**Kick-off: small hydraulic orbital motor**

Builders of small conveyors, salt spreaders and chute drives want a slow, strong motor that turns their keyed hub directly, with no gearbox. Many have only a narrow tube to put it in, with the hoses leaving at the back. We will make 5,000 a year.

**Performance**
- 35 N m continuously at a pressure drop of 100 bar, and 50 N m for short spells at 140 bar.
- 40 to 500 rpm on up to 20 l/min, in both directions.
- Supply spikes of 200 bar, with up to 50 bar in the return line. Most machines have no drain hose, so it must work with the drain port closed.
- On the shaft: 1,400 N sideways, 20 mm in front of the mounting face, and 700 N along it either way.

**Size**
- Fits a tube of 70 mm bore.
- At most 135 mm behind the mounting face, ports closed for transport.
- At most 2.5 kg.

**Must mate with**
- A hub of 16 mm bore, 28 mm long, with a DIN 6885 key 5 x 5 x 16 and an M6 end screw. The shaft ends 34 mm in front of the mounting face.
- A bracket with a 31.5 mm centring recess, 6 mm deep, and three M6 screws equally spaced on a 45 mm circle, reaching 8 mm into the motor.
- Two G3/8 hose fittings with 24 mm hexagons and one G1/8 drain fitting, all at the rear.

**Surroundings and service**
- Mineral hydraulic oil up to 80 °C; outdoors, in dust and rain.
- A workshop must be able to change the shaft seals without disturbing the motor's timing.
- The host machine supplies the relief valve, and a brake where a load must be held.

**Our shop**
We are a precision machining shop and buy our castings. We have no form grinder for hardened profiles, and nobody to match parts by hand.

## Design

**1. How much oil a turn**

At 500 rpm, 20 l/min allows 40 cm³ a turn, or 37 after 1.5 l/min of leakage. If friction takes a fifth of the torque, 50 N m at 140 bar needs 2π × 50 / (14 × 0.8) = 28 cm³. I aim between the two.

A four-lobed star rolling in a five-lobed ring fills 20 chambers a turn. With lobes of radius 7 on a 45 mm circle and an orbit of 2.3 mm radius, each chamber changes by 105.6 mm². At 15 mm wide that gives 105.6 × 15 × 20 = 31.7 cm³.

Seven lobes would run more smoothly. But their centres stand only 19.5 mm apart on this circle, so 14 mm lobes leave 5.5 mm between them. The lobes can't shrink much, because of decision 2.

**2. Screws and oil share the lobes**

Rear ports must feed a valve nearer the shaft. Three lobes carry the stack's screws and two carry the oil feeds, which keeps the body at 60 mm.

Loose rollers as lobes would cut friction. They would push screws and feeds out beyond the chambers, to the full 70 mm. A body that wide weighs about 2.2 × (70/60)² = 3.0 kg, over the limit. The lobes are therefore solid with the ring.

**3. The shaft is also the valve and the bearing**

The star orbits while the shaft doesn't, so a cardan shaft joins them. Its splines stand 49 mm apart and it leans asin(2.3/49) = 2.7°. Half that span would double the lean, past the 3.8° to which the teeth are crowned.

The housing needs this length anyway, so the valve goes round the cardan shaft, as a spool in one piece with the output shaft. A disc valve behind the star would add length, a second drive and separate shaft bearings.

- Two ring grooves on the spool take supply and return. Four slots from each interleave and sweep past five windows in the bore.
- Slot and window together span 44.5°. Slots come about every 45°, so a window closes to one before it opens to the next.
- The spool runs in a 32 mm bore with 0.015 to 0.029 mm of play. That fit seals the valve and carries the side load. With supports at the spool's ends, 44 mm apart, 1,400 N becomes 2.6 kN at the front.
- At the shoulder, the 17 mm journal bends at 1,400 × 36.5 × 32 / (π × 17³) = 106 MPa. The 0.3 mm fillet there raises this about 2.8 times, to some 300 MPa in rotating bending, so a fatigue sum is due before release.
- Outward thrust goes through a needle bearing and a hard race to the front cover. Inward thrust meets the channel plate.

The cardan's 10.8 mm waist carries 16 × 50,000 / (π × 10.8³) = 202 MPa in shear at 50 N m. A 200 bar spike against an empty return could bring up to 101 N m and 408 MPa, so the waist must still be checked against yield.

**4. Working with the drain closed**

Leakage gathers inside the spool and would press on the shaft seal. Two ball valves in the end plate let it out to whichever port is the return, so the seal sees return pressure only. A third hole serves the drain port, through a link in the rear cover. The link stands 1 mm further out than the hole, so it opens into the port by 9.8 mm², more than the hole's own 7.1.

Each stack joint has one O-ring. Notches open its groove to the screw holes, and the channel plate's notches open those to the case. Port pressure therefore can't spread to the rim and force the joint apart.

**5. Holding the stack shut**

The two feeds leave one screw alone between them. I estimate its load at 12 to 13 kN with 200 bar in and 50 bar out.

- An M7 of class 12.9 at 25 N m clamps 20 to 26 kN.
- An M6 at the same stress clamps from 14 kN, which leaves almost nothing in hand.
- An M8 head needs a counterbore of about 13.5 mm, which would break through the cover's edge chamfer.

The sealing ring under each head presses at 26,000 / 45.2 = 575 MPa, so the rear cover is 42CrMo4; plain C45 could yield.

The front cover has its own five M6 screws, so the seals can be changed with the stack still clamped.

**6. Making 5,000 a year**

- **Housing, GJL-300:** sand-cast with stock all over, then machined, with the bore honed. The slanted holes are drilled through the bore's mouths and need no outside plugs.
- **Ring, 100Cr6, and star, 20MnCr5:** turned, rough-milled and hardened; faces ground. Hardening moves a profile by more than the 0.02 mm tip gap allows, and we have no form grinder, so both profiles are wire-cut last. This also avoids matching pairs.
- **Output shaft, 20MnCr5:** turned, slots and keyway milled, spline broached, carburised, ground. The blind spline needs chip room beneath it.
- **Cardan shaft, 20MnCr5:** turned, hobbed, carburised. The waist lies just under the tooth roots, so the hob runs out.
- **Channel, distributor and end plates, 42CrMo4:** turned, drilled, grooved, hardened, ground on both faces.
- **Covers, C45 in front and 42CrMo4 behind:** turned from bar, drilled and tapped.
- **Race, 100Cr6, and spacer, 20MnCr5:** turned, hardened, ground.
- **Port plugs, polypropylene:** injection-moulded, with even walls and draft.
- **Bought:** NBR seals and O-rings, needle bearing, balls, key, screws, sealing rings, drain plug.

**7. Assembly, with the timing built in**

1. Press both seals into the front cover.
2. Slide the shaft into the housing; add needle bearing, race, front O-ring and front cover, and tighten its five screws.
3. Press in the key and stand the motor shaft down.
4. Add the channel and distributor plates, each on its O-ring, then drop in the cardan shaft. Its 15.4 mm heads pass the plates' 16 mm holes.
5. Add O-ring, ring and star, with a star tip in line with the key, then the spacer. A star one tooth out reverses the motor.
6. Add O-ring, end plate, balls, O-ring and rear cover.
7. Tighten the three rear screws on new sealing rings and fit the drain plug.
8. Test direction, starting pressure and leakage, then close the ports.

**8. Check against the brief**

| Target | Verdict |
|---|---|
| 35 N m at 100 bar, 50 at 140 | To be tested. Without friction: 50.4 and 70.6 N m; I expect 40 and 57 |
| 500 rpm on 20 l/min | To be tested; about 585 with the estimated leakage |
| Steady at 40 rpm, both directions | To be tested |
| 200 bar spikes, 50 bar return, drain closed | To be tested; clamping is about 1.6 times the estimated load |
| 1,400 N sideways | To be tested; there is no rolling radial bearing |
| 700 N along the shaft | To be tested; inward load slides on a plain face at 1.3 MPa |
| 70 mm tube | Met, 60 mm |
| 135 mm behind the face | Met: 112 mm body, 120 with port plugs |
| 2.5 kg | Met, 2.2 kg |
| Hub, bracket, hose fittings | Met: the 16 mm shaft ends 34 mm out and takes the 5 x 5 x 16 key; 26.5 mm of shaft, so the M6 end screw can clamp a 28 mm hub; 31.47 mm spigot, 5 mm long, for the 31.5 mm recess, 6 mm deep; three M6 on a 45 mm circle, with 10 mm of mounting thread for 8 mm of screw; ports 29.5 mm apart for hexagons 27.7 over corners |
| Drain fitting | Met for the usual 14 mm hexagon, but the brief gives no size, so the buyer must confirm it. It needs 14 / cos 30° = 16.2 mm over corners. The drain port is 12 mm from the axis and 22.34 from each hose port, which leaves 2 × (22.34 − 13.86) = 17.0 beside two such hexagons; at 10.5 mm from the axis there would be only 14.8 |
| Oil, dust, rain | To be tested; NBR seals, an outward dust lip and paint |
| Seal change | Met if the shaft is left in place; pull the key first |
| 5,000 a year | Not shown yet. Wire-cutting takes about 105 minutes a set, or 8,750 hours a year: two machines. Not costed, and the other operations have still to be timed |

**Weak spots**
- Wire-cutting makes ring and star the dearest pieces.
- At 50 N m the key presses on the hub with 50,000 / (8 × 11 × 2) = 284 MPa, so the hub must be steel, which the buyers have yet to confirm. A spike of 101 N m would double the pressure, so key and hub need a yield sum too.
- Lobe contact reaches an estimated 1,600 to 1,900 MPa at 140 bar, so life needs a test, for hours that the buyer has still to name.
- The star has 0.02 to 0.04 mm of side play, and tightening the screws may take 0.013 of it. A star 40 °C hotter than the ring would use up the last 0.007, and a spool that much hotter than the housing its least play. Starting cold on hot oil must be worked out before release.
- A held load creeps, because the valve and gear set leak, so the host machine's brake must hold it.
- Return pressure above 50 bar needs a drain hose.

design.py (build123d, millimetres) builds the pieces and their assembly, and ends with product, the parts list, where each made piece names the folder of its shop programs. Its other words: bodies: what moves as one, the first standing still; joins: how the copies of a body hold; joints: a tree, each at 0 in the pose drawn; holds_by: the pair that keeps a setting, or hand, or load; stops: copies that meet at the end of a range; couples: gears, screws, belts and cables; order: each copy with the way it comes from, and how far; show: about six seconds of the product at work; stands: false if it is held, hung or bolted down; mounted: what a wall, door or bench holds; planet: wheels on a carrier; yearly: how many are made in a year; spec: the ratings, loads, sizes and flows of such a product; tolerances: datums, sizes and fits that matter, by piece.

FILE: design.py
from math import acos, asin, cos, degrees, hypot, pi, radians, sin, sqrt, tan

from build123d import *


# The stack, from the shaft end upward
BODY_D = 60
SEAM = 0.3  # chamfer at every joint
SHAFT_OUT = 34
FRONT_H, HOUSING_H, PLATE_H, RING_H, REAR_H = 10, 53, 5, 15, 19
FRONT_EDGE, REAR_EDGE = 0.5, 1.5
Z_HOUSING = SHAFT_OUT + FRONT_H
Z_CHANNEL = Z_HOUSING + HOUSING_H
Z_DISTRIBUTOR = Z_CHANNEL + PLATE_H
Z_RING = Z_DISTRIBUTOR + PLATE_H
Z_END = Z_RING + RING_H
Z_REAR = Z_END + PLATE_H
Z_TOP = Z_REAR + REAR_H
CORD, STACK_RING_D, FRONT_RING_D = 1.5, 54, 33  # O-rings
GROOVE_W, GROOVE_H = 2, 1.15  # 23% squeeze
NOTCH_W, NOTCH_H, NOTCH_R = 4.76, 0.9, 26  # each groove drains through the screw holes to the case, so port pressure can't spread over a joint
PLAY = 0.03  # race in its bores, star between its plates
SPOOL_PLAY, SPOOL_BAND = 0.015, 0.007  # the least play, and the band of spool and bore: this fit alone seals the valve
WIDTH_BAND, FLOAT_BAND = 0.005, 0.02  # plus or minus, on the gear set's widths and on the lengths that set the shaft's end float

# Gear set: 4 lobes in 5 fill 20 chambers a turn, 31.7 cm3 in all
LOBES, LOBE_R, ECCENTRIC = 5, 7, 2.3
STACK_R = 22.5  # circle of the lobes; each lobe holds a screw or an oil feed
VALLEY_R, VALLEY_FILLET, TIP_GAP = 21, 4, 0.02  # both profiles are finished after hardening
LOBE_ANGLES = [18 + k * 360 / LOBES for k in range(LOBES)]
VALLEY_ANGLES = [a + 180 / LOBES for a in LOBE_ANGLES]
FEED_ANGLES = [LOBE_ANGLES[0], LOBE_ANGLES[2]]  # ports A and B
BOLT_ANGLES = [a for a in LOBE_ANGLES if a not in FEED_ANGLES]

# Screws, class 12.9
SINK_D = 11
M6, M6_CORE, M6_CLEAR, M6_HEAD, SOCKET_KEY = 6, 5, 6.6, 10, 5
# At 25 N m, oiled, a rear screw clamps 20 to 26 kN. 225 bar pulls the lone one with 14.5 kN at the peak drop of 160 bar and with
# the drain plugged, or with 12.7 kN on both ports and with a drain line, which the shaft seal then needs.
M7, M7_CORE, M7_CLEAR, M7_HEAD, M7_KEY = 7, 6, 7.2, 10.5, 6  # the close holes line up the stack
SCREW_PITCH = 1  # of both threads
TAP_DEPTH, TAP_DRILL_DEPTH, DRILL_POINT = 14.5, 18, 140
REAR_SINK_H, REAR_SCREW_L = 11, 50
WASHER_D, WASHER_H = 10.8, 1  # its hard core bears the preload, its copper skin seals case pressure
FRONT_SINK_H, FRONT_SCREW_L, FRONT_SCREW_R = 6.4, 16, 23
FRONT_SCREW_ANGLES = [0, 60, 120, 180, 270]
MOUNT_R, MOUNT_ANGLES = 22.5, [90, 210, 330]  # mounting face: 3 x M6 on a circle of 45

# Spool valve; heights are above the housing's front face
BORE_D, SPOOL_ROOT_D, SPOOL_GROOVE_W, SPOOL_GROOVE_FILLET = 32, 26, 6, 1
WINDOW_H, GROOVE_OFFSET = 31, 12
GROOVE_HEIGHTS = [WINDOW_H - GROOVE_OFFSET, WINDOW_H + GROOVE_OFFSET]  # A, B
SLOT_PAIRS, SLOT_W, SLOT_OFFSET = LOBES - 1, 5.85, 6  # slot and window span 44.5 degrees
SLOT_FLOOR, SLOT_FILLET = 12, 0.76  # the two slots of a pair are parallel, not radial
SLOT_START, SLOT_PAST = GROOVE_OFFSET - 1, 2.5
OIL_D, PASSAGE_R, SLANT = 6, 22, 45  # passages and feeds keep 3 of wall to the bore
PASSAGE_DEPTH, FEED_DEPTHS = 30, [30, 19]
CHANNEL_W, CHANNEL_H, CHANNEL_R = 6.35, 3, 21.5
CHAMBER_PORT_R, CARDAN_HOLE_D = 18, 16

# Front cover, seals and thrust bearing
SPIGOT_D, SPIGOT_H, SHAFT_HOLE_D = 31.47, 5, 17.5  # 31.5 h9 mounting spigot
SEAL_D, SEAL_W, SEAL_SEAT_H, DUST_D, DUST_W = 28, 5.5, 5.8, 23, 5  # the dust seal's lip points outward
SEAT_LEAD_L, SEAT_LEAD = 1, 0.25  # lead-in of both seats, 14 degrees
LIP_BITE, CASE_BITE = 0.3, 0.1
THRUST_BORE, THRUST_D, NEEDLE_H = 17.1, 30, 2  # AXK 1730
RACE_H, RACE_SEAT_H = 6.5, 2  # the race bridges the seal and dishes 0.5 mrad under 4 kN
Z_RACE = Z_HOUSING - RACE_SEAT_H
Z_SHOULDER = Z_RACE + RACE_H + NEEDLE_H

# Cardan shaft and its involute stub splines
TEETH, MODULE, PRESSURE_ANGLE, SHIFT = 8, 1.75, 25, 0.35
CARDAN_L, WAIST_D, SPLINE_D, SPLINE_L = 64, 10.8, 15.4, 9
FOOT_L, NOSE_L, DOME_H = 4.4, 1.6, 1  # plain ends, below and above the splines
NECK_L, NECK_FILLET, TOOTH_EDGE = 2.5, 4, 0.7  # the teeth run out on a cone that blends into the waist
CROWN_R, CROWN_FACET, HOB_L = 45, 2, 16  # each flank's crown is four facets that meet without a step
CROWN_SLOPES = [k * CROWN_FACET / 2 / CROWN_R for k in (1, 3)]  # 1.3 and 3.8 degrees; the shaft leans 2.7
THINNING = CROWN_FACET * (CROWN_SLOPES[1] - CROWN_SLOPES[0])  # what the inner facets take off a flank
SOCKET_MINOR_D, SOCKET_MAJOR_D, FLANK_PLAY = 12.9, 16, 0.1  # the lean takes up most of this play
SPACER_D, SPACER_H, CARDAN_FLOAT = 12.8, 2, 0.2  # float at each of three gaps
Z_SPACER = Z_END - CARDAN_FLOAT - SPACER_H
CARDAN_SPAN = CARDAN_L - FOOT_L - NOSE_L - SPLINE_L
LEAN = asin(ECCENTRIC / CARDAN_SPAN)
Z_PIVOT = Z_SPACER - CARDAN_FLOAT - NOSE_L - SPLINE_L / 2 - CARDAN_SPAN * cos(LEAN)

# Output shaft: keyed shaft 16, key DIN 6885 A 5 x 5 x 16
SHAFT_D, SHAFT_EDGE = 16, 0.5
HUB_GAP = 2.5  # the step that stops the hub stands this far before the spigot
SHAFT_L = SHAFT_OUT - SPIGOT_H - HUB_GAP
KEY_W, KEY_L, KEYWAY_W, KEYWAY_H, Z_KEY = 5, 16, 4.97, 3, 14  # keyway P9
JOURNAL_D, LEAD_IN_L, END_FLOAT = 17, 0.9, 0.15  # the step is a 30 degree lead-in for the seals' lips
SHOULDER_D, SHOULDER_EDGE, SHOULDER_FILLET = 29.2, 2, 0.3  # the needles' track runs from 19 to 29
CAVITY_D, RELIEF_D, RELIEF_H, SOCKET_L = 17.5, 17, 5.2, 10.5
VENT_D, VENT_L, VENT_RISE = 2, 10, 35
Z_FLOOR = Z_SPACER - CARDAN_L - 2 * CARDAN_FLOAT
Z_SOCKET = Z_FLOOR + RELIEF_H
Z_SPOOL_END = Z_CHANNEL - END_FLOAT

# Rear cover: ports ISO 228 G3/8, drain ISO 228 G1/8
PORT_R, SPOT_D, SPOT_H = 15.5, 25, 0.5
PORT_D, PORT_PITCH, PORT_CORE = 16.66, 1.337, 15.08  # the core is a 19/32 inch drill
PORT_THREAD_H, PORT_H = 14.5, 16.6  # 12.5 of full thread and the lead of a bottoming tap
DRAIN_R, DRAIN_ANGLE = 12, 270  # a 14 mm hexagon clears those of both hose fittings
DRAIN_D, DRAIN_PITCH, DRAIN_CORE, DRAIN_THREAD_H, DRAIN_H = 9.728, 0.907, 8.8, 10, 11.5
DRAIN_COLLAR_D, DRAIN_COLLAR_H, DRAIN_RING_D = 12.5, 2, 13.5
DRAIN_PLUG_L, DRAIN_RING_BORE = 8, 10.2
LEAK_R, LEAK_D, SEAT_D, BALL_D = 6.5, 3, 4, 4.76
GALLERY_W, GALLERY_H = 3.18, 1.5  # a ring groove joins the three leak holes, wherever the star stands
POCKET_D, POCKET_H = 5.5, 4.5
DRAIN_LINK_R, DRAIN_LINK_H = 7.5, 8.5  # covers the third leak hole and opens into the drain port
Z_BALL = Z_REAR - SEAT_D / 2 + BALL_D / sqrt(2)
BALL_LIFT = Z_REAR + POCKET_H - BALL_D / 2 - Z_BALL

# Port plug
PLUG_D, PLUG_H, PLUG_RIM_D, PLUG_HUB_D, PLUG_EDGE = 23, 8.5, 18.8, 9.5, 0.6
FLANGE_D, PLUG_WALL, PLUG_FILLET, RIBS, RIB_H = 24, 1.6, 0.5, 80, 0.25
SHANK_L, SHANK_BORE, DRAFT = 9, 13, 1

KEY_ANGLE = 50  # the key, a star tip and a land between two slots are in line
ORBIT_ANGLE = LOBES * VALLEY_ANGLES[0] - (LOBES - 1) * KEY_ANGLE
PLUG_ANGLES = [58, 29]

ON = (Align.CENTER, Align.CENTER, Align.MIN)
UNDER = (Align.CENTER, Align.CENTER, Align.MAX)


def polar(r, angle, z=None):
    xy = (r * cos(radians(angle)), r * sin(radians(angle)))
    return xy if z is None else (*xy, z)


def circle_of(r, angles, z=None):
    return [polar(r, a, z) for a in angles]


def turned(profile):
    """A solid of revolution from (radius, z) corners."""
    with BuildPart() as body:
        with BuildSketch(Plane.XZ):
            Polygon(*profile, align=None)
        revolve(axis=Axis.Z)
    return body.part


def point_length(d):
    return d / 2 / tan(radians(DRILL_POINT / 2))


def drilling(d, depth):
    """A blind hole along -z that ends in the drill's point."""
    return turned([(0, 0), (d / 2, 0), (d / 2, -depth), (0, -depth - point_length(d))])


def tapped_hole(d=M6, length=TAP_DEPTH, core=M6_CORE, depth=TAP_DRILL_DEPTH):
    with BuildPart() as hole:
        add(drilling(core, depth))
        Cylinder(d / 2, length, align=UNDER)
    return hole.part


def disc(height, lower=SEAM, upper=SEAM):
    with BuildPart() as body:
        Cylinder(BODY_D / 2, height, align=ON)
        chamfer(body.edges().group_by(Axis.Z)[0], lower)
        chamfer(body.edges().group_by(Axis.Z)[-1], upper)
    return body.part


def flat_ring(bore, outside, height, edge=0.1):
    with BuildPart() as ring:
        Cylinder(outside / 2, height, align=ON)
        Hole(bore / 2)
        chamfer(ring.edges().filter_by(GeomType.CIRCLE), edge)
    return ring.part


def ring_groove(r, width, low, high):
    return turned([(r - width / 2, low), (r + width / 2, low), (r + width / 2, high), (r - width / 2, high)])


def radial_slots(inner, outer, width, angles, z, depth, corner=0):
    with BuildPart() as slots:
        with BuildSketch(Plane.XY.offset(z)):
            with Locations(*[Rot(Z=a) * Pos((inner + outer) / 2, 0) for a in angles]):
                SlotCenterToCenter(outer - inner, width)
        extrude(amount=-depth)
        if corner:
            fillet(slots.edges().group_by(Axis.Z)[0], corner)
    return slots.part


def drained_groove(z, inner=STACK_R):
    """The O-ring lies against the outer wall; a notch opens the inner wall to each screw hole."""
    with BuildPart() as groove:
        add(ring_groove(STACK_RING_D / 2 + CORD - GROOVE_W / 2, GROOVE_W, z - GROOVE_H, z))
        add(radial_slots(inner, NOTCH_R, NOTCH_W, BOLT_ANGLES, z, NOTCH_H))
    return groove.part


def stack_layer(height, notch_from=STACK_R):
    """A disc with three screw holes, two oil feeds and an O-ring groove on top."""
    with BuildPart() as layer:
        add(disc(height))
        add(drained_groove(height, notch_from), mode=Mode.SUBTRACT)
        with Locations(*circle_of(STACK_R, BOLT_ANGLES, height)):
            Hole(M7_CLEAR / 2)
        with Locations(*circle_of(PASSAGE_R, FEED_ANGLES, height)):
            Hole(OIL_D / 2)
    return layer.part


def seal_seat(d, depth):
    """A bore along -z with a lead-in."""
    return turned([(0, 0), (d / 2 + SEAT_LEAD, 0), (d / 2, -SEAT_LEAD_L), (d / 2, -depth), (0, -depth)])


def slant_drillings():
    """(start, direction, length) of the holes from the bore to the passages, drilled through the bore's mouths."""
    holes = [(a, WINDOW_H, -1) for a in VALLEY_ANGLES] + list(zip(FEED_ANGLES, GROOVE_HEIGHTS, (1, -1)))
    across, along, inside = sin(radians(SLANT)), cos(radians(SLANT)), OIL_D / 2
    length = (PASSAGE_R - BORE_D / 2 + inside) / across - 1
    return [(polar(BORE_D / 2 - inside, a, h - way * inside * along / across), polar(across, a, way * along), length) for a, h, way in holes]


def vent_drillings():
    """(start, direction, length) of the two holes from the spool's front chamfer to its cavity."""
    r, z = (BORE_D - SPOOL_PLAY + SHOULDER_D) / 4, Z_SHOULDER + SHOULDER_EDGE / 2
    across, along = polar(1, VENT_RISE)
    return [(polar(r + across, a, z - along), polar(-across, a, along), VENT_L + 1) for a in (90, 270)]


def slot_pair():
    """(y, z from, z to) of the slot from groove A and the slot from groove B, on the side that faces +x."""
    z = Z_HOUSING + WINDOW_H
    return [(-SLOT_OFFSET, z - SLOT_START, z + SLOT_PAST), (SLOT_OFFSET, z - SLOT_PAST, z + SLOT_START)]


def valve_slot(length):
    with BuildPart() as slot:
        with BuildSketch():
            SlotCenterToCenter(length, SLOT_W)
        extrude(amount=SLOT_W)
        fillet(slot.edges().group_by(Axis.Z)[0], SLOT_FILLET)
    return slot.part


def star_point(angle, gap=TIP_GAP):
    """The lobes' centres trace an epitrochoid on the star."""
    (x, y), (u, v) = polar(STACK_R, angle), polar(ECCENTRIC, LOBES * angle)
    nx, ny = x + LOBES * u, y + LOBES * v
    inward = (LOBE_R + gap) / hypot(nx, ny)
    return x + u - inward * nx, y + v - inward * ny


def spline_flanks(root_d, tip_d, extra, points=3):
    """Points on each involute flank, anticlockwise; extra thickens the teeth on each side."""
    pressure, pitch_r = radians(PRESSURE_ANGLE), TEETH * MODULE / 2
    at_base = (MODULE * (pi / 4 + SHIFT * tan(pressure)) - THINNING + extra) / pitch_r + tan(pressure) - pressure
    radii = [(root_d + (tip_d - root_d) * k / (points - 1)) / 2 for k in range(points)]
    rolls = [acos(min(1, pitch_r * cos(pressure) / r)) for r in radii]
    flank = [(r, degrees(at_base - tan(roll) + roll)) for r, roll in zip(radii, rolls)]
    return [[polar(r, k * 360 / TEETH + side * a) for r, a in flank[::-side]] for k in range(TEETH) for side in (-1, 1)]


def spline_section(root_d, tip_d, extra):
    flanks = spline_flanks(root_d, tip_d, extra)
    with BuildSketch() as section:
        with BuildLine():
            for flank, following in zip(flanks, flanks[1:] + flanks[:1]):
                ThreePointArc(*flank)
                RadiusArc(flank[-1], following[0], -hypot(*flank[-1]))
        make_face()
    return section.sketch


def spline_socket(length):
    with BuildPart() as socket:
        extrude(spline_section(SOCKET_MINOR_D, SOCKET_MAJOR_D, FLANK_PLAY), amount=length)
    return socket.part


def ring_opening():
    with BuildSketch() as opening:
        Circle(VALLEY_R)
        with Locations(*circle_of(STACK_R, LOBE_ANGLES)):
            Circle(LOBE_R, mode=Mode.SUBTRACT)
        fillet(opening.vertices().group_by(lambda v: round(hypot(v.X, v.Y)))[-1], VALLEY_FILLET)
    return opening.sketch


def make_housing():
    with BuildPart() as housing:
        add(disc(HOUSING_H))
        Hole(BORE_D / 2)
        Cylinder(FRONT_RING_D / 2 + CORD, GROOVE_H, align=ON, mode=Mode.SUBTRACT)  # the front O-ring lies in this step, round the race
        chamfer(housing.edges().filter_by(GeomType.CIRCLE).filter_by(lambda e: abs(e.radius - BORE_D / 2) < 0.01), SEAM)
        add(drained_groove(HOUSING_H), mode=Mode.SUBTRACT)
        with Locations(*circle_of(STACK_R, BOLT_ANGLES, HOUSING_H)):
            add(tapped_hole(M7, core=M7_CORE), mode=Mode.SUBTRACT)
        with Locations(*[Pos(p) * Rot(X=180) for p in circle_of(FRONT_SCREW_R, FRONT_SCREW_ANGLES)]):
            add(tapped_hole(), mode=Mode.SUBTRACT)
        with Locations(*circle_of(PASSAGE_R, VALLEY_ANGLES, HOUSING_H)):  # one passage to each chamber
            add(drilling(OIL_D, PASSAGE_DEPTH), mode=Mode.SUBTRACT)
        for place, depth in zip(circle_of(PASSAGE_R, FEED_ANGLES, HOUSING_H), FEED_DEPTHS):
            with Locations(place):
                add(drilling(OIL_D, depth), mode=Mode.SUBTRACT)
        for start, way, length in slant_drillings():
            with Locations(Plane(start, z_dir=-Vector(way))):
                add(drilling(OIL_D, length), mode=Mode.SUBTRACT)
    return housing.part


def make_front_cover():
    with BuildPart() as cover:
        add(disc(FRONT_H, lower=FRONT_EDGE))
        Cylinder(SPIGOT_D / 2, SPIGOT_H, align=UNDER)
        chamfer(cover.edges().group_by(Axis.Z)[0], SEAM)
        with Locations((0, 0, FRONT_H)):
            CounterBoreHole(SHAFT_HOLE_D / 2, BORE_D / 2, RACE_SEAT_H)
        chamfer(cover.edges().group_by(Axis.Z)[-1].sort_by(SortBy.RADIUS)[0], SEAM)
        with Locations((0, 0, FRONT_H - RACE_SEAT_H)):
            add(seal_seat(SEAL_D, SEAL_SEAT_H), mode=Mode.SUBTRACT)
        with Locations(Pos(Z=-SPIGOT_H) * Rot(X=180)):
            add(seal_seat(DUST_D, DUST_W), mode=Mode.SUBTRACT)
        with Locations(*[Pos(p) * Rot(X=180) for p in circle_of(FRONT_SCREW_R, FRONT_SCREW_ANGLES)]):
            CounterBoreHole(M6_CLEAR / 2, SINK_D / 2, FRONT_SINK_H)
        with Locations(*circle_of(MOUNT_R, MOUNT_ANGLES)):
            Hole(M6 / 2)
    return cover.part


def make_bearing_race():
    """Sits in the front cover and in the housing's bore, and so centres the cover"""
    return flat_ring(SHAFT_HOLE_D, BORE_D - PLAY, RACE_H, SEAM)


def make_output_shaft():
    spool_r = (BORE_D - SPOOL_PLAY) / 2
    with BuildPart() as shaft:
        add(turned([(0, 0), (SHAFT_D / 2 - SHAFT_EDGE, 0), (SHAFT_D / 2, SHAFT_EDGE), (SHAFT_D / 2, SHAFT_L),
                    (JOURNAL_D / 2, SHAFT_L + LEAD_IN_L), (JOURNAL_D / 2, Z_SHOULDER), (SHOULDER_D / 2, Z_SHOULDER),
                    (spool_r, Z_SHOULDER + SHOULDER_EDGE), (spool_r, Z_SPOOL_END - SEAM), (spool_r - SEAM, Z_SPOOL_END), (0, Z_SPOOL_END)]))
        fillet(shaft.edges().filter_by(GeomType.CIRCLE).filter_by_position(Axis.Z, Z_SHOULDER - 0.1, Z_SHOULDER + 0.1).sort_by(SortBy.RADIUS)[0], SHOULDER_FILLET)
        with BuildSketch(Plane.XZ):  # supply and return grooves
            with Locations(*[(BORE_D / 2, Z_HOUSING + h) for h in GROOVE_HEIGHTS]):
                RectangleRounded(BORE_D - SPOOL_ROOT_D, SPOOL_GROOVE_W, SPOOL_GROOVE_FILLET)
        revolve(axis=Axis.Z, mode=Mode.SUBTRACT)
        for y, low, high in slot_pair():
            with PolarLocations(0, SLOT_PAIRS):
                add(Plane((SLOT_FLOOR, y, (low + high) / 2), x_dir=(0, 0, 1), z_dir=(1, 0, 0)) * valve_slot(high - low), mode=Mode.SUBTRACT)
        with Locations((0, 0, Z_FLOOR)):  # chip room under the spline
            Cylinder(RELIEF_D / 2, RELIEF_H, align=ON, mode=Mode.SUBTRACT)
        with Locations((0, 0, Z_SOCKET)):
            add(spline_socket(SOCKET_L), mode=Mode.SUBTRACT)
        with Locations((0, 0, Z_SOCKET + SOCKET_L)):
            Cylinder(CAVITY_D / 2, HOUSING_H, align=ON, mode=Mode.SUBTRACT)
        for start, way, length in vent_drillings():
            with Locations(Plane(start, z_dir=-Vector(way))):
                add(drilling(VENT_D, length), mode=Mode.SUBTRACT)
        with BuildSketch(Plane((SHAFT_D / 2 - KEYWAY_H, 0, Z_KEY), x_dir=(0, 0, 1), z_dir=(1, 0, 0))):
            SlotOverall(KEY_L, KEYWAY_W)
        extrude(amount=KEY_W, mode=Mode.SUBTRACT)
        add(tapped_hole(), rotation=(180, 0, 0), mode=Mode.SUBTRACT)  # for the hub's end screw
    return shaft.part


def cardan_blank():
    """The turned outline; the origin is the middle of the lower spline."""
    half, r, tip = SPLINE_L / 2, WAIST_D / 2, SPLINE_D / 2
    low, high = -half - FOOT_L, CARDAN_SPAN + half + NOSE_L
    head = [(r, -half), (tip - TOOTH_EDGE, -half), (tip, TOOTH_EDGE - half), (tip, half - TOOTH_EDGE), (r, half - TOOTH_EDGE + NECK_L)]
    dome_r = (r * r + DOME_H * DOME_H) / (2 * DOME_H)
    with BuildPart() as blank:
        with BuildSketch(Plane.XZ) as outline:
            with BuildLine():
                RadiusArc((0, low), (r, low + DOME_H), -dome_r)
                Polyline((r, low + DOME_H), *head, *[(x, CARDAN_SPAN - z) for x, z in head[::-1]], (r, high - DOME_H))
                RadiusArc((r, high - DOME_H), (0, high), -dome_r)
                Line((0, high), (0, low))
            make_face()
            fillet(outline.vertices().filter_by_position(Axis.Y, half + 1, CARDAN_SPAN - half - 1), NECK_FILLET)
        revolve(axis=Axis.Z)
    return blank.part


def make_cardan_shaft():
    root_d, end = MODULE * (TEETH - 2.5 + 2 * SHIFT), HOB_L / 2
    knee = CROWN_FACET * CROWN_SLOPES[0]
    relief = {0: 0, CROWN_FACET: knee, end: knee + (end - CROWN_FACET) * CROWN_SLOPES[1]}
    with BuildPart() as gaps:  # crowned teeth rock in the straight sockets
        Cylinder(SOCKET_MAJOR_D, HOB_L)
        sections = [Pos(Z=z) * spline_section(root_d, SOCKET_MAJOR_D, -relief[abs(z)]) for z in (-end, -CROWN_FACET, 0, CROWN_FACET, end)]
        loft(sections, ruled=True, mode=Mode.SUBTRACT)
    with BuildPart() as cardan:
        add(cardan_blank())
        with Locations((0, 0, 0), (0, 0, CARDAN_SPAN)):
            add(gaps.part, mode=Mode.SUBTRACT)
    return cardan.part


def make_channel_plate():
    with BuildPart() as plate:
        add(stack_layer(PLATE_H, CARDAN_HOLE_D / 2))  # here the notches run on to the centre hole, which is the case
        Hole(CARDAN_HOLE_D / 2)
        with Locations(*circle_of(PASSAGE_R, VALLEY_ANGLES)):
            Hole(OIL_D / 2)
        add(radial_slots(CHAMBER_PORT_R, CHANNEL_R, CHANNEL_W, VALLEY_ANGLES, PLATE_H, CHANNEL_H, SLOT_FILLET), mode=Mode.SUBTRACT)  # inward, to the chamber ports
    return plate.part


def make_distributor_plate():
    with BuildPart() as plate:
        add(stack_layer(PLATE_H))
        Hole(CARDAN_HOLE_D / 2)
        with Locations(*circle_of(CHAMBER_PORT_R, VALLEY_ANGLES)):
            Hole(OIL_D / 2)
    return plate.part


def make_gear_ring():
    with BuildPart() as ring:
        add(stack_layer(RING_H))
        extrude(ring_opening(), amount=RING_H, mode=Mode.SUBTRACT)
    return ring.part


def make_star():
    with BuildPart() as star:
        with BuildSketch():
            with BuildLine():
                Spline(*[star_point(a) for a in range(0, 360, 3)], periodic=True)
            make_face()
        extrude(amount=RING_H - PLAY)
        add(spline_socket(RING_H), mode=Mode.SUBTRACT)
    return star.part


def make_spacer():
    """Lies loose in the star and keeps the cardan shaft's nose off the end plate"""
    with BuildPart() as spacer:
        Cylinder(SPACER_D / 2, SPACER_H, align=ON)
        chamfer(spacer.edges().filter_by(GeomType.CIRCLE), SEAM)
    return spacer.part


def make_end_plate():
    with BuildPart() as plate:
        add(stack_layer(PLATE_H))
        with Locations(*circle_of(LEAK_R, FEED_ANGLES, PLATE_H)):  # seats of the check balls
            CounterSinkHole(LEAK_D / 2, SEAT_D / 2, counter_sink_angle=90)
        with Locations(polar(LEAK_R, DRAIN_ANGLE)):
            Hole(LEAK_D / 2)
        add(ring_groove(LEAK_R, GALLERY_W, 0, GALLERY_H), mode=Mode.SUBTRACT)
    return plate.part


def make_rear_cover():
    with BuildPart() as cover:
        add(disc(REAR_H, upper=REAR_EDGE))
        with Locations(*circle_of(STACK_R, BOLT_ANGLES, REAR_H)):
            CounterBoreHole(M7_CLEAR / 2, SINK_D / 2, REAR_SINK_H)
        with Locations(*circle_of(PORT_R, FEED_ANGLES, REAR_H)):
            for d, depth in ((SPOT_D, 0), (PORT_D, PORT_THREAD_H), (PORT_CORE, PORT_H)):
                Cylinder(d / 2, SPOT_H + depth, align=UNDER, mode=Mode.SUBTRACT)
        with Locations(polar(DRAIN_R, DRAIN_ANGLE, REAR_H)):
            add(tapped_hole(DRAIN_D, DRAIN_THREAD_H, DRAIN_CORE, DRAIN_H), mode=Mode.SUBTRACT)
        with Locations(polar(DRAIN_LINK_R, DRAIN_ANGLE)):
            Cylinder(POCKET_D / 2, DRAIN_LINK_H, align=ON, mode=Mode.SUBTRACT)
        add(radial_slots(PORT_R, CHANNEL_R, CHANNEL_W, FEED_ANGLES, CHANNEL_H, CHANNEL_H), mode=Mode.SUBTRACT)  # from each port to its feed
        with Locations(*circle_of(LEAK_R, FEED_ANGLES)):  # a ball's pocket opens into the port's side
            Cylinder(POCKET_D / 2, POCKET_H, align=ON, mode=Mode.SUBTRACT)
    return cover.part


def make_port_plug():
    """The flange's underside lies on z = 0; G3/8 thread on the shank."""
    slope, tip = tan(radians(DRAFT)), 0.7 * PORT_PITCH
    hollow_r, head_r = PLUG_HUB_D / 2 - PLUG_WALL, PLUG_D / 2
    with BuildPart() as pockets:  # four pockets leave the hub and the crossed webs
        with BuildSketch(Plane.XY.offset(PLUG_H)) as outline:
            Circle(PLUG_RIM_D / 2)
            Circle(PLUG_HUB_D / 2, mode=Mode.SUBTRACT)
            with PolarLocations(0, 2, angular_range=180):
                Rectangle(PLUG_D, PLUG_WALL, mode=Mode.SUBTRACT)
            fillet(outline.vertices(), 1.5 * PLUG_FILLET)
        extrude(amount=PLUG_WALL - PLUG_H, taper=DRAFT)
        fillet(pockets.edges().group_by(Axis.Z)[0], PLUG_FILLET)
    with BuildPart() as plug:
        for z in (PLUG_WALL, PLUG_H):  # ribbed rim
            with BuildSketch(Plane.XY.offset(z)):
                Polygon(*[polar(head_r - RIB_H * (k % 2) - slope * (z - PLUG_WALL), k * 180 / RIBS) for k in range(2 * RIBS)], align=None)
        loft(ruled=True)
        add(turned([(head_r - PLUG_EDGE, PLUG_H), (head_r + PLUG_EDGE, PLUG_H), (head_r + PLUG_EDGE, PLUG_H - 2 * PLUG_EDGE)]), mode=Mode.SUBTRACT)
        add(turned([(0, PLUG_WALL), (FLANGE_D / 2 - slope * PLUG_WALL, PLUG_WALL), (FLANGE_D / 2, 0), (PORT_D / 2, 0),
                    (PORT_D / 2, tip - SHANK_L), (PORT_D / 2 - tip / 2, -SHANK_L), (0, -SHANK_L)]))
        add(pockets.part, mode=Mode.SUBTRACT)
        with BuildSketch(Plane.XZ) as hollow:  # shank and hub are cored from below
            Polygon((0, -SHANK_L), (SHANK_BORE / 2 + slope * SHANK_L, -SHANK_L), (SHANK_BORE / 2, 0), (hollow_r + slope * PLUG_H, 0),
                    (hollow_r, PLUG_H - PLUG_WALL), (0, PLUG_H - PLUG_WALL), align=None)
            fillet([v for v in hollow.vertices() if v.X > 0 and v.Y > -SHANK_L], PLUG_FILLET)
        revolve(axis=Axis.Z, mode=Mode.SUBTRACT)
    return plug.part


# Bought parts
def lip_seal(outside, width):
    """The closed back lies on z = 0; lip and case have their free sizes."""
    r = JOURNAL_D / 2 - LIP_BITE
    room = outside / 2 + CASE_BITE - r
    case = [(0.93, 0), (1, 0.1), (1, 0.9), (0.93, 1), (0.76, 1), (0.72, 0.95), (0.72, 0.28)]
    lip = [(0.3, 0.28), (0.25, 0.42), (0.36, 0.6), (0.36, 0.88), (0.3, 0.95), (0.23, 0.95), (0, 0.72), (0.2, 0.28), (0.22, 0)]
    return turned([(r + a * room, b * width) for a, b in case] + [(r + a * width, b * width) for a, b in lip])


def make_o_ring(bore):
    with BuildPart() as ring:
        Torus((bore + CORD) / 2, CORD / 2)
    return ring.part


def socket_screw(d, length, head_d, head_h, key, key_depth):
    with BuildPart() as screw:
        Cylinder(d / 2, length, align=UNDER)
        Cylinder(head_d / 2, head_h, align=ON)
        chamfer(screw.edges().group_by(Axis.Z)[0] + screw.edges().group_by(Axis.Z)[-1], 0.5)
        with BuildSketch(Plane.XY.offset(head_h)):
            RegularPolygon(key / 2, 6, major_radius=False)
        extrude(amount=-key_depth, mode=Mode.SUBTRACT)
    return screw.part


def make_key():
    with BuildPart() as key:
        with BuildSketch():
            SlotOverall(KEY_L, KEY_W)
        extrude(amount=KEY_W)
        chamfer(key.edges().group_by(Axis.Z)[0] + key.edges().group_by(Axis.Z)[-1], 0.3)
    return key.part


def make_ball():
    with BuildPart() as ball:
        Sphere(BALL_D / 2)
    return ball.part


if __name__ == "__main__":
    stack_ring, ball, port_plug = make_o_ring(STACK_RING_D), make_ball(), make_port_plug()
    rear_screw = socket_screw(M7, REAR_SCREW_L, M7_HEAD, M7, M7_KEY, 3.6)
    front_screw = socket_screw(M6, FRONT_SCREW_L, M6_HEAD, M6, SOCKET_KEY, 3.3)
    sealing_ring = flat_ring(M7_CLEAR, WASHER_D, WASHER_H)
    shaft_pose = Rot(Z=KEY_ANGLE)
    cardan_pose = Pos(Z=Z_PIVOT) * Rot(Z=ORBIT_ANGLE) * Rot(Y=degrees(LEAN)) * Rot(Z=KEY_ANGLE - ORBIT_ANGLE)
    assembly = Compound(children=[
        Pos(Z=Z_HOUSING) * make_housing(),  # Housing-1
        Pos(Z=SHAFT_OUT) * make_front_cover(),  # Front cover-1
        shaft_pose * make_output_shaft(),  # Output shaft-1
        cardan_pose * make_cardan_shaft(),  # Cardan shaft-1
        Pos(Z=Z_CHANNEL) * make_channel_plate(),  # Channel plate-1
        Pos(Z=Z_DISTRIBUTOR) * make_distributor_plate(),  # Distributor plate-1
        Pos(Z=Z_RING) * make_gear_ring(),  # Gear ring-1
        Pos(polar(ECCENTRIC, ORBIT_ANGLE, Z_RING + PLAY / 2)) * shaft_pose * make_star(),  # Star-1
        Pos(polar(ECCENTRIC, ORBIT_ANGLE, Z_SPACER)) * make_spacer(),  # Spacer-1
        Pos(Z=Z_END) * make_end_plate(),  # End plate-1
        Pos(Z=Z_REAR) * make_rear_cover(),  # Rear cover-1
        *[Pos(p) * Rot(Z=a) * port_plug for p, a in zip(circle_of(PORT_R, FEED_ANGLES, Z_TOP - SPOT_H), PLUG_ANGLES)],  # Port plug
        shaft_pose * Pos(SHAFT_D / 2 - KEYWAY_H, 0, Z_KEY) * Rot(Y=90) * make_key(),  # Key-1
        Pos(Z=SHAFT_OUT - SPIGOT_H + DUST_W) * Rot(X=180) * lip_seal(DUST_D, DUST_W),  # Dust seal-1
        Pos(Z=Z_RACE - SEAL_SEAT_H) * lip_seal(SEAL_D, SEAL_W),  # Shaft seal-1
        Pos(Z=Z_RACE) * make_bearing_race(),  # Bearing race-1
        Pos(Z=Z_RACE + RACE_H) * flat_ring(THRUST_BORE, THRUST_D, NEEDLE_H, SHOULDER_FILLET),  # Needle thrust bearing-1
        Pos(Z=Z_HOUSING + GROOVE_H / 2) * make_o_ring(FRONT_RING_D),  # Front O-ring-1
        *[Pos(Z=z - GROOVE_H / 2) * stack_ring for z in (Z_CHANNEL, Z_DISTRIBUTOR, Z_RING, Z_END, Z_REAR)],  # Stack O-ring
        *[Pos(p) * ball for p in circle_of(LEAK_R, FEED_ANGLES, Z_BALL)],  # Check ball
        *[Pos(p) * Rot(X=180) * front_screw for p in circle_of(FRONT_SCREW_R, FRONT_SCREW_ANGLES, SHAFT_OUT + FRONT_SINK_H)],  # Front screw
        *[Pos(p) * sealing_ring for p in circle_of(STACK_R, BOLT_ANGLES, Z_TOP - REAR_SINK_H)],  # Screw sealing ring
        *[Pos(p) * rear_screw for p in circle_of(STACK_R, BOLT_ANGLES, Z_TOP - REAR_SINK_H + WASHER_H)],  # Rear screw
        Pos(polar(DRAIN_R, DRAIN_ANGLE, Z_TOP)) * flat_ring(DRAIN_RING_BORE, DRAIN_RING_D, WASHER_H),  # Drain sealing ring-1
        Pos(polar(DRAIN_R, DRAIN_ANGLE, Z_TOP + WASHER_H)) * socket_screw(DRAIN_D, DRAIN_PLUG_L, DRAIN_COLLAR_D, DRAIN_COLLAR_H, SOCKET_KEY, 5),  # Drain plug-1
    ])


def thread(male, d, pitch, start, end):
    return {"male": male, "d": d, "pitch": pitch, "from": start, "to": end}


def put(*copies, way=1, travel=60):
    return {"put": list(copies), "from": [0, 0, way], "travel": travel}


def copies(name, count):
    return [f"{name}-{k + 1}" for k in range(count)]


CASE_STEEL, BEARING_STEEL, UP = "case-hardening steel 20MnCr5", "bearing steel 100Cr6", [0, 0, 1]
IN_PORT, IN_CHAMBER = circle_of(PORT_R, FEED_ANGLES, Z_TOP - PORT_THREAD_H), circle_of(CHAMBER_PORT_R, VALLEY_ANGLES, Z_RING + RING_H / 2)
IN_SPOOL = polar(CARDAN_HOLE_D / 2 - 1, ORBIT_ANGLE + 180, Z_CHANNEL - 5)
PLUG_THREAD = thread(True, PORT_D, PORT_PITCH, [0, 0, 0], [0, 0, -SHANK_L])

product = {
    "name": "Hydraulic orbital motor, 32 cm3",
    "yearly": 5000,
    "pieces": {
        "Housing": {"folder": "housing", "material": "cast iron GJL-300", "finish": "black paint", "threads": [
            thread(False, M7, SCREW_PITCH, polar(STACK_R, a, HOUSING_H), polar(STACK_R, a, HOUSING_H - TAP_DEPTH)) for a in BOLT_ANGLES]},
        "Front cover": {"folder": "front_cover", "material": "steel C45", "finish": "black paint"},
        "Bearing race": {"folder": "bearing_race", "material": BEARING_STEEL, "finish": "ground steel"},
        "Output shaft": {"folder": "output_shaft", "material": CASE_STEEL, "finish": "ground steel"},
        "Cardan shaft": {"folder": "cardan_shaft", "material": CASE_STEEL, "finish": "bright steel"},
        "Channel plate": {"folder": "channel_plate", "material": "alloy steel 42CrMo4", "finish": "black paint"},
        "Distributor plate": {"folder": "distributor_plate", "material": "alloy steel 42CrMo4", "finish": "black paint"},
        "Gear ring": {"folder": "gear_ring", "material": BEARING_STEEL, "finish": "black paint"},
        "Star": {"folder": "star", "material": CASE_STEEL, "finish": "ground steel"},
        "Spacer": {"folder": "spacer", "material": CASE_STEEL, "finish": "bright steel"},
        "End plate": {"folder": "end_plate", "material": "alloy steel 42CrMo4", "finish": "black paint"},
        "Rear cover": {"folder": "rear_cover", "material": "alloy steel 42CrMo4", "finish": "black paint", "threads": [
            *[thread(False, PORT_D, PORT_PITCH, polar(PORT_R, a, REAR_H - SPOT_H), polar(PORT_R, a, REAR_H - SPOT_H - PORT_THREAD_H)) for a in FEED_ANGLES],
            thread(False, DRAIN_D, DRAIN_PITCH, polar(DRAIN_R, DRAIN_ANGLE, REAR_H), polar(DRAIN_R, DRAIN_ANGLE, REAR_H - DRAIN_THREAD_H))]},
        "Port plug": {"folder": "port_plug", "material": "PP", "finish": "black plastic", "threads": [PLUG_THREAD]},
        "Key": {"bought": "parallel key DIN6885 A 5 x 5 x 16, steel C45", "material": "steel C45", "finish": "bright steel", "grams": 2.9},
        "Dust seal": {"bought": "rotary dust seal 17 x 23 x 5, nbr", "material": "rubber NBR", "finish": "black rubber", "grams": 1.5},
        "Shaft seal": {"bought": "high-pressure rotary shaft seal 17 x 28 x 5.5, nbr", "material": "rubber NBR", "finish": "black rubber", "grams": 5},
        "Needle thrust bearing": {"bought": "needle roller thrust bearing AXK 1730, 17 x 30 x 2", "material": BEARING_STEEL, "finish": "bright steel", "grams": 4},
        "Front O-ring": {"bought": "ORING 33x1.5", "material": "rubber NBR"},
        "Stack O-ring": {"bought": "ORING 54x1.5", "material": "rubber NBR"},
        "Check ball": {"bought": "BALL 4.76"},
        "Front screw": {"bought": "ISO4762 M6x16", "finish": "blackened steel"},
        "Rear screw": {"bought": "socket head cap screw M7x50, class 12.9, hexagon socket 6", "material": "alloy steel 42CrMo4", "finish": "black paint", "grams": 16.5,
                       "threads": [thread(True, M7, SCREW_PITCH, [0, 0, 0], [0, 0, -REAR_SCREW_L])]},
        "Screw sealing ring": {"bought": "flat sealing ring 7.2 x 10.8 x 1, hardened steel 400 HV, copper-plated, for M7", "material": "spring steel", "finish": "copper", "grams": 0.4},
        "Drain sealing ring": {"bought": "flat sealing ring DIN 7603 10 x 13.5 x 1, copper, for M10", "material": "copper, annealed", "finish": "black paint", "grams": 0.55},
        "Drain plug": {"bought": "low-collar screw plug G1/8, steel, hexagon socket 5", "material": "mild steel S235", "finish": "black paint", "grams": 5.5,
                       "threads": [thread(True, DRAIN_D, DRAIN_PITCH, [0, 0, 0], [0, 0, -DRAIN_PLUG_L])]},
    },
    "bodies": {"frame": ["Housing-1"], "shaft": ["Output shaft-1", "Key-1"], "spacer": ["Spacer-1"], "star": ["Star-1"], "cardan": ["Cardan shaft-1"],
               "ball a": ["Check ball-1"], "ball b": ["Check ball-2"]},
    "joins": [["Key-1", "Output shaft-1", "press"], ["Dust seal-1", "Front cover-1", "press"], ["Shaft seal-1", "Front cover-1", "press"]],
    "joints": [
        {"name": "shaft", "type": "hinge", "on": "frame", "moves": "shaft", "at": [0, 0, Z_PIVOT], "axis": UP},
        {"name": "orbit", "type": "hinge", "on": "frame", "moves": "spacer", "at": [0, 0, Z_RING], "axis": UP},
        {"name": "star", "type": "hinge", "on": "spacer", "moves": "star", "at": polar(ECCENTRIC, ORBIT_ANGLE, Z_RING), "axis": UP},
        {"name": "cardan", "type": "hinge", "on": "spacer", "moves": "cardan", "at": [0, 0, Z_PIVOT], "axis": polar(sin(LEAN), ORBIT_ANGLE, cos(LEAN))},
        *[{"name": f"check {port}", "type": "slide", "on": "frame", "moves": f"ball {port}", "at": polar(LEAK_R, a, Z_BALL), "axis": UP,
           "range": [0, BALL_LIFT], "holds_by": "load"} for port, a in zip("ab", FEED_ANGLES)],
    ],
    "stops": [{"joint": f"check {port}", "at": at, "between": [f"Check ball-{k + 1}", stop]}
              for k, port in enumerate("ab") for at, stop in ((0, "End plate-1"), (BALL_LIFT, "Rear cover-1"))],
    "couples": [
        {"follows": "star", "drive": "orbit", "ratio": -LOBES / (LOBES - 1), "between": ["Star-1", "Gear ring-1"], "planet": True},
        {"follows": "cardan", "drive": "star", "ratio": 1, "between": ["Cardan shaft-1", "Star-1"], "planet": True},
        {"follows": "shaft", "drive": "cardan", "ratio": 1 / LOBES, "between": ["Output shaft-1", "Cardan shaft-1"], "planet": True},
    ],
    "order": [
        put("Housing-1"),
        put("Output shaft-1", way=-1),
        put("Needle thrust bearing-1", way=-1),
        put("Bearing race-1", way=-1),
        put("Front O-ring-1", way=-1),
        {"group": "front", "steps": [put("Front cover-1"), put("Shaft seal-1"), put("Dust seal-1", way=-1)]},
        put("@front", way=-1),
        put(*copies("Front screw", len(FRONT_SCREW_ANGLES)), way=-1),
        {"put": ["Key-1"], "from": polar(1, KEY_ANGLE, 0), "travel": 35},
        put("Stack O-ring-1"), put("Channel plate-1"),
        put("Stack O-ring-2"), put("Distributor plate-1"),
        put("Cardan shaft-1"),
        put("Stack O-ring-3"), put("Gear ring-1"), put("Star-1"), put("Spacer-1"),
        put("Stack O-ring-4"), put("End plate-1"),
        put("Stack O-ring-5", *copies("Check ball", 2)), put("Rear cover-1"),
        put(*copies("Screw sealing ring", 3), "Drain sealing ring-1"),
        put(*copies("Rear screw", 3), "Drain plug-1"),
        put(*copies("Port plug", 2)),
    ],
    "show": [{"move": {"orbit": -2880}, "seconds": 4, "steady": True}, {"move": {"orbit": -1440}, "seconds": 2, "steady": True}],
    "spec": {
        "size": [BODY_D, BODY_D, None],
        "grams": 2200,
        "mates": [["Output shaft-1", "keyed shaft 16"], ["Front cover-1", "PCD 45"],
                  *[["Rear cover-1", "G3/8 port", polar(PORT_R, a, Z_TOP - SPOT_H), UP] for a in FEED_ANGLES],
                  ["Rear cover-1", "G1/8 port", polar(DRAIN_R, DRAIN_ANGLE, Z_TOP), UP]],
        "loads": [{"joint": "shaft", "newton_metres": 57}, {"in": "Housing-1", "bar": 225}, {"in": "Gear ring-1", "bar": 225}, {"in": "Rear cover-1", "bar": 225},
                  {"on": "Output shaft-1", "newtons": 1600, "way": [1, 0, 0], "at": [0, 0, SHAFT_OUT - 20]},
                  {"on": "Output shaft-1", "newtons": 800, "way": [0, 0, -1], "at": [0, 0, 0]}],
        "flows": [  # the gear set parts supply from return: port A fills a growing chamber, a shrinking one and the leakage empty to port B
            {"of": "hydraulic oil", "bar": 140, "in": IN_PORT[0], "out": IN_CHAMBER[2], "bore": 4},
            {"of": "hydraulic oil", "bar": 140, "in": IN_CHAMBER[4], "out": IN_PORT[1], "bore": 4},
            {"of": "hydraulic oil", "bar": 140, "in": IN_SPOOL, "out": IN_PORT[1], "open": {"check b": BALL_LIFT}, "shut": {"check b": 0}, "bore": 1}],
    },
    "tolerances": {  # a face's place counts from the face on which its piece seats
        "Housing": {"datums": [[0, STACK_R, 0], [0, 0, WINDOW_H]], "features": [
            {"at": [0, 0, WINDOW_H], "d": BORE_D, "size": [0, SPOOL_BAND]}, {"at": [STACK_R, 0, HOUSING_H], "place": FLOAT_BAND}]},
        "Output shaft": {"datums": [[SPOOL_ROOT_D / 2, 0, Z_SHOULDER], [(BORE_D - SPOOL_PLAY) / 2, 0, Z_FLOOR]], "features": [
            *[{"at": [0, 0, Z_HOUSING + WINDOW_H + k * (GROOVE_OFFSET + SPOOL_GROOVE_W)], "d": BORE_D - SPOOL_PLAY, "size": [-SPOOL_BAND, 0]} for k in (-1, 0, 1)],
            {"at": [SPOOL_ROOT_D / 2, 0, Z_SPOOL_END], "place": FLOAT_BAND}]},
        "Front cover": {"features": [{"at": [THRUST_D / 2, 0, FRONT_H - RACE_SEAT_H], "place": FLOAT_BAND}]},
        "Bearing race": {"features": [{"at": [THRUST_D / 2, 0, 0], "place": FLOAT_BAND}]},
        "Gear ring": {"features": [{"at": [STACK_R, 0, RING_H], "place": WIDTH_BAND}]},
        "Star": {"datums": [[SOCKET_MINOR_D, 0, 0]], "features": [{"at": [SOCKET_MINOR_D, 0, RING_H - PLAY], "place": WIDTH_BAND}]},
    },
    "stands": False,
    "mounted": ["Front cover-1"],
}
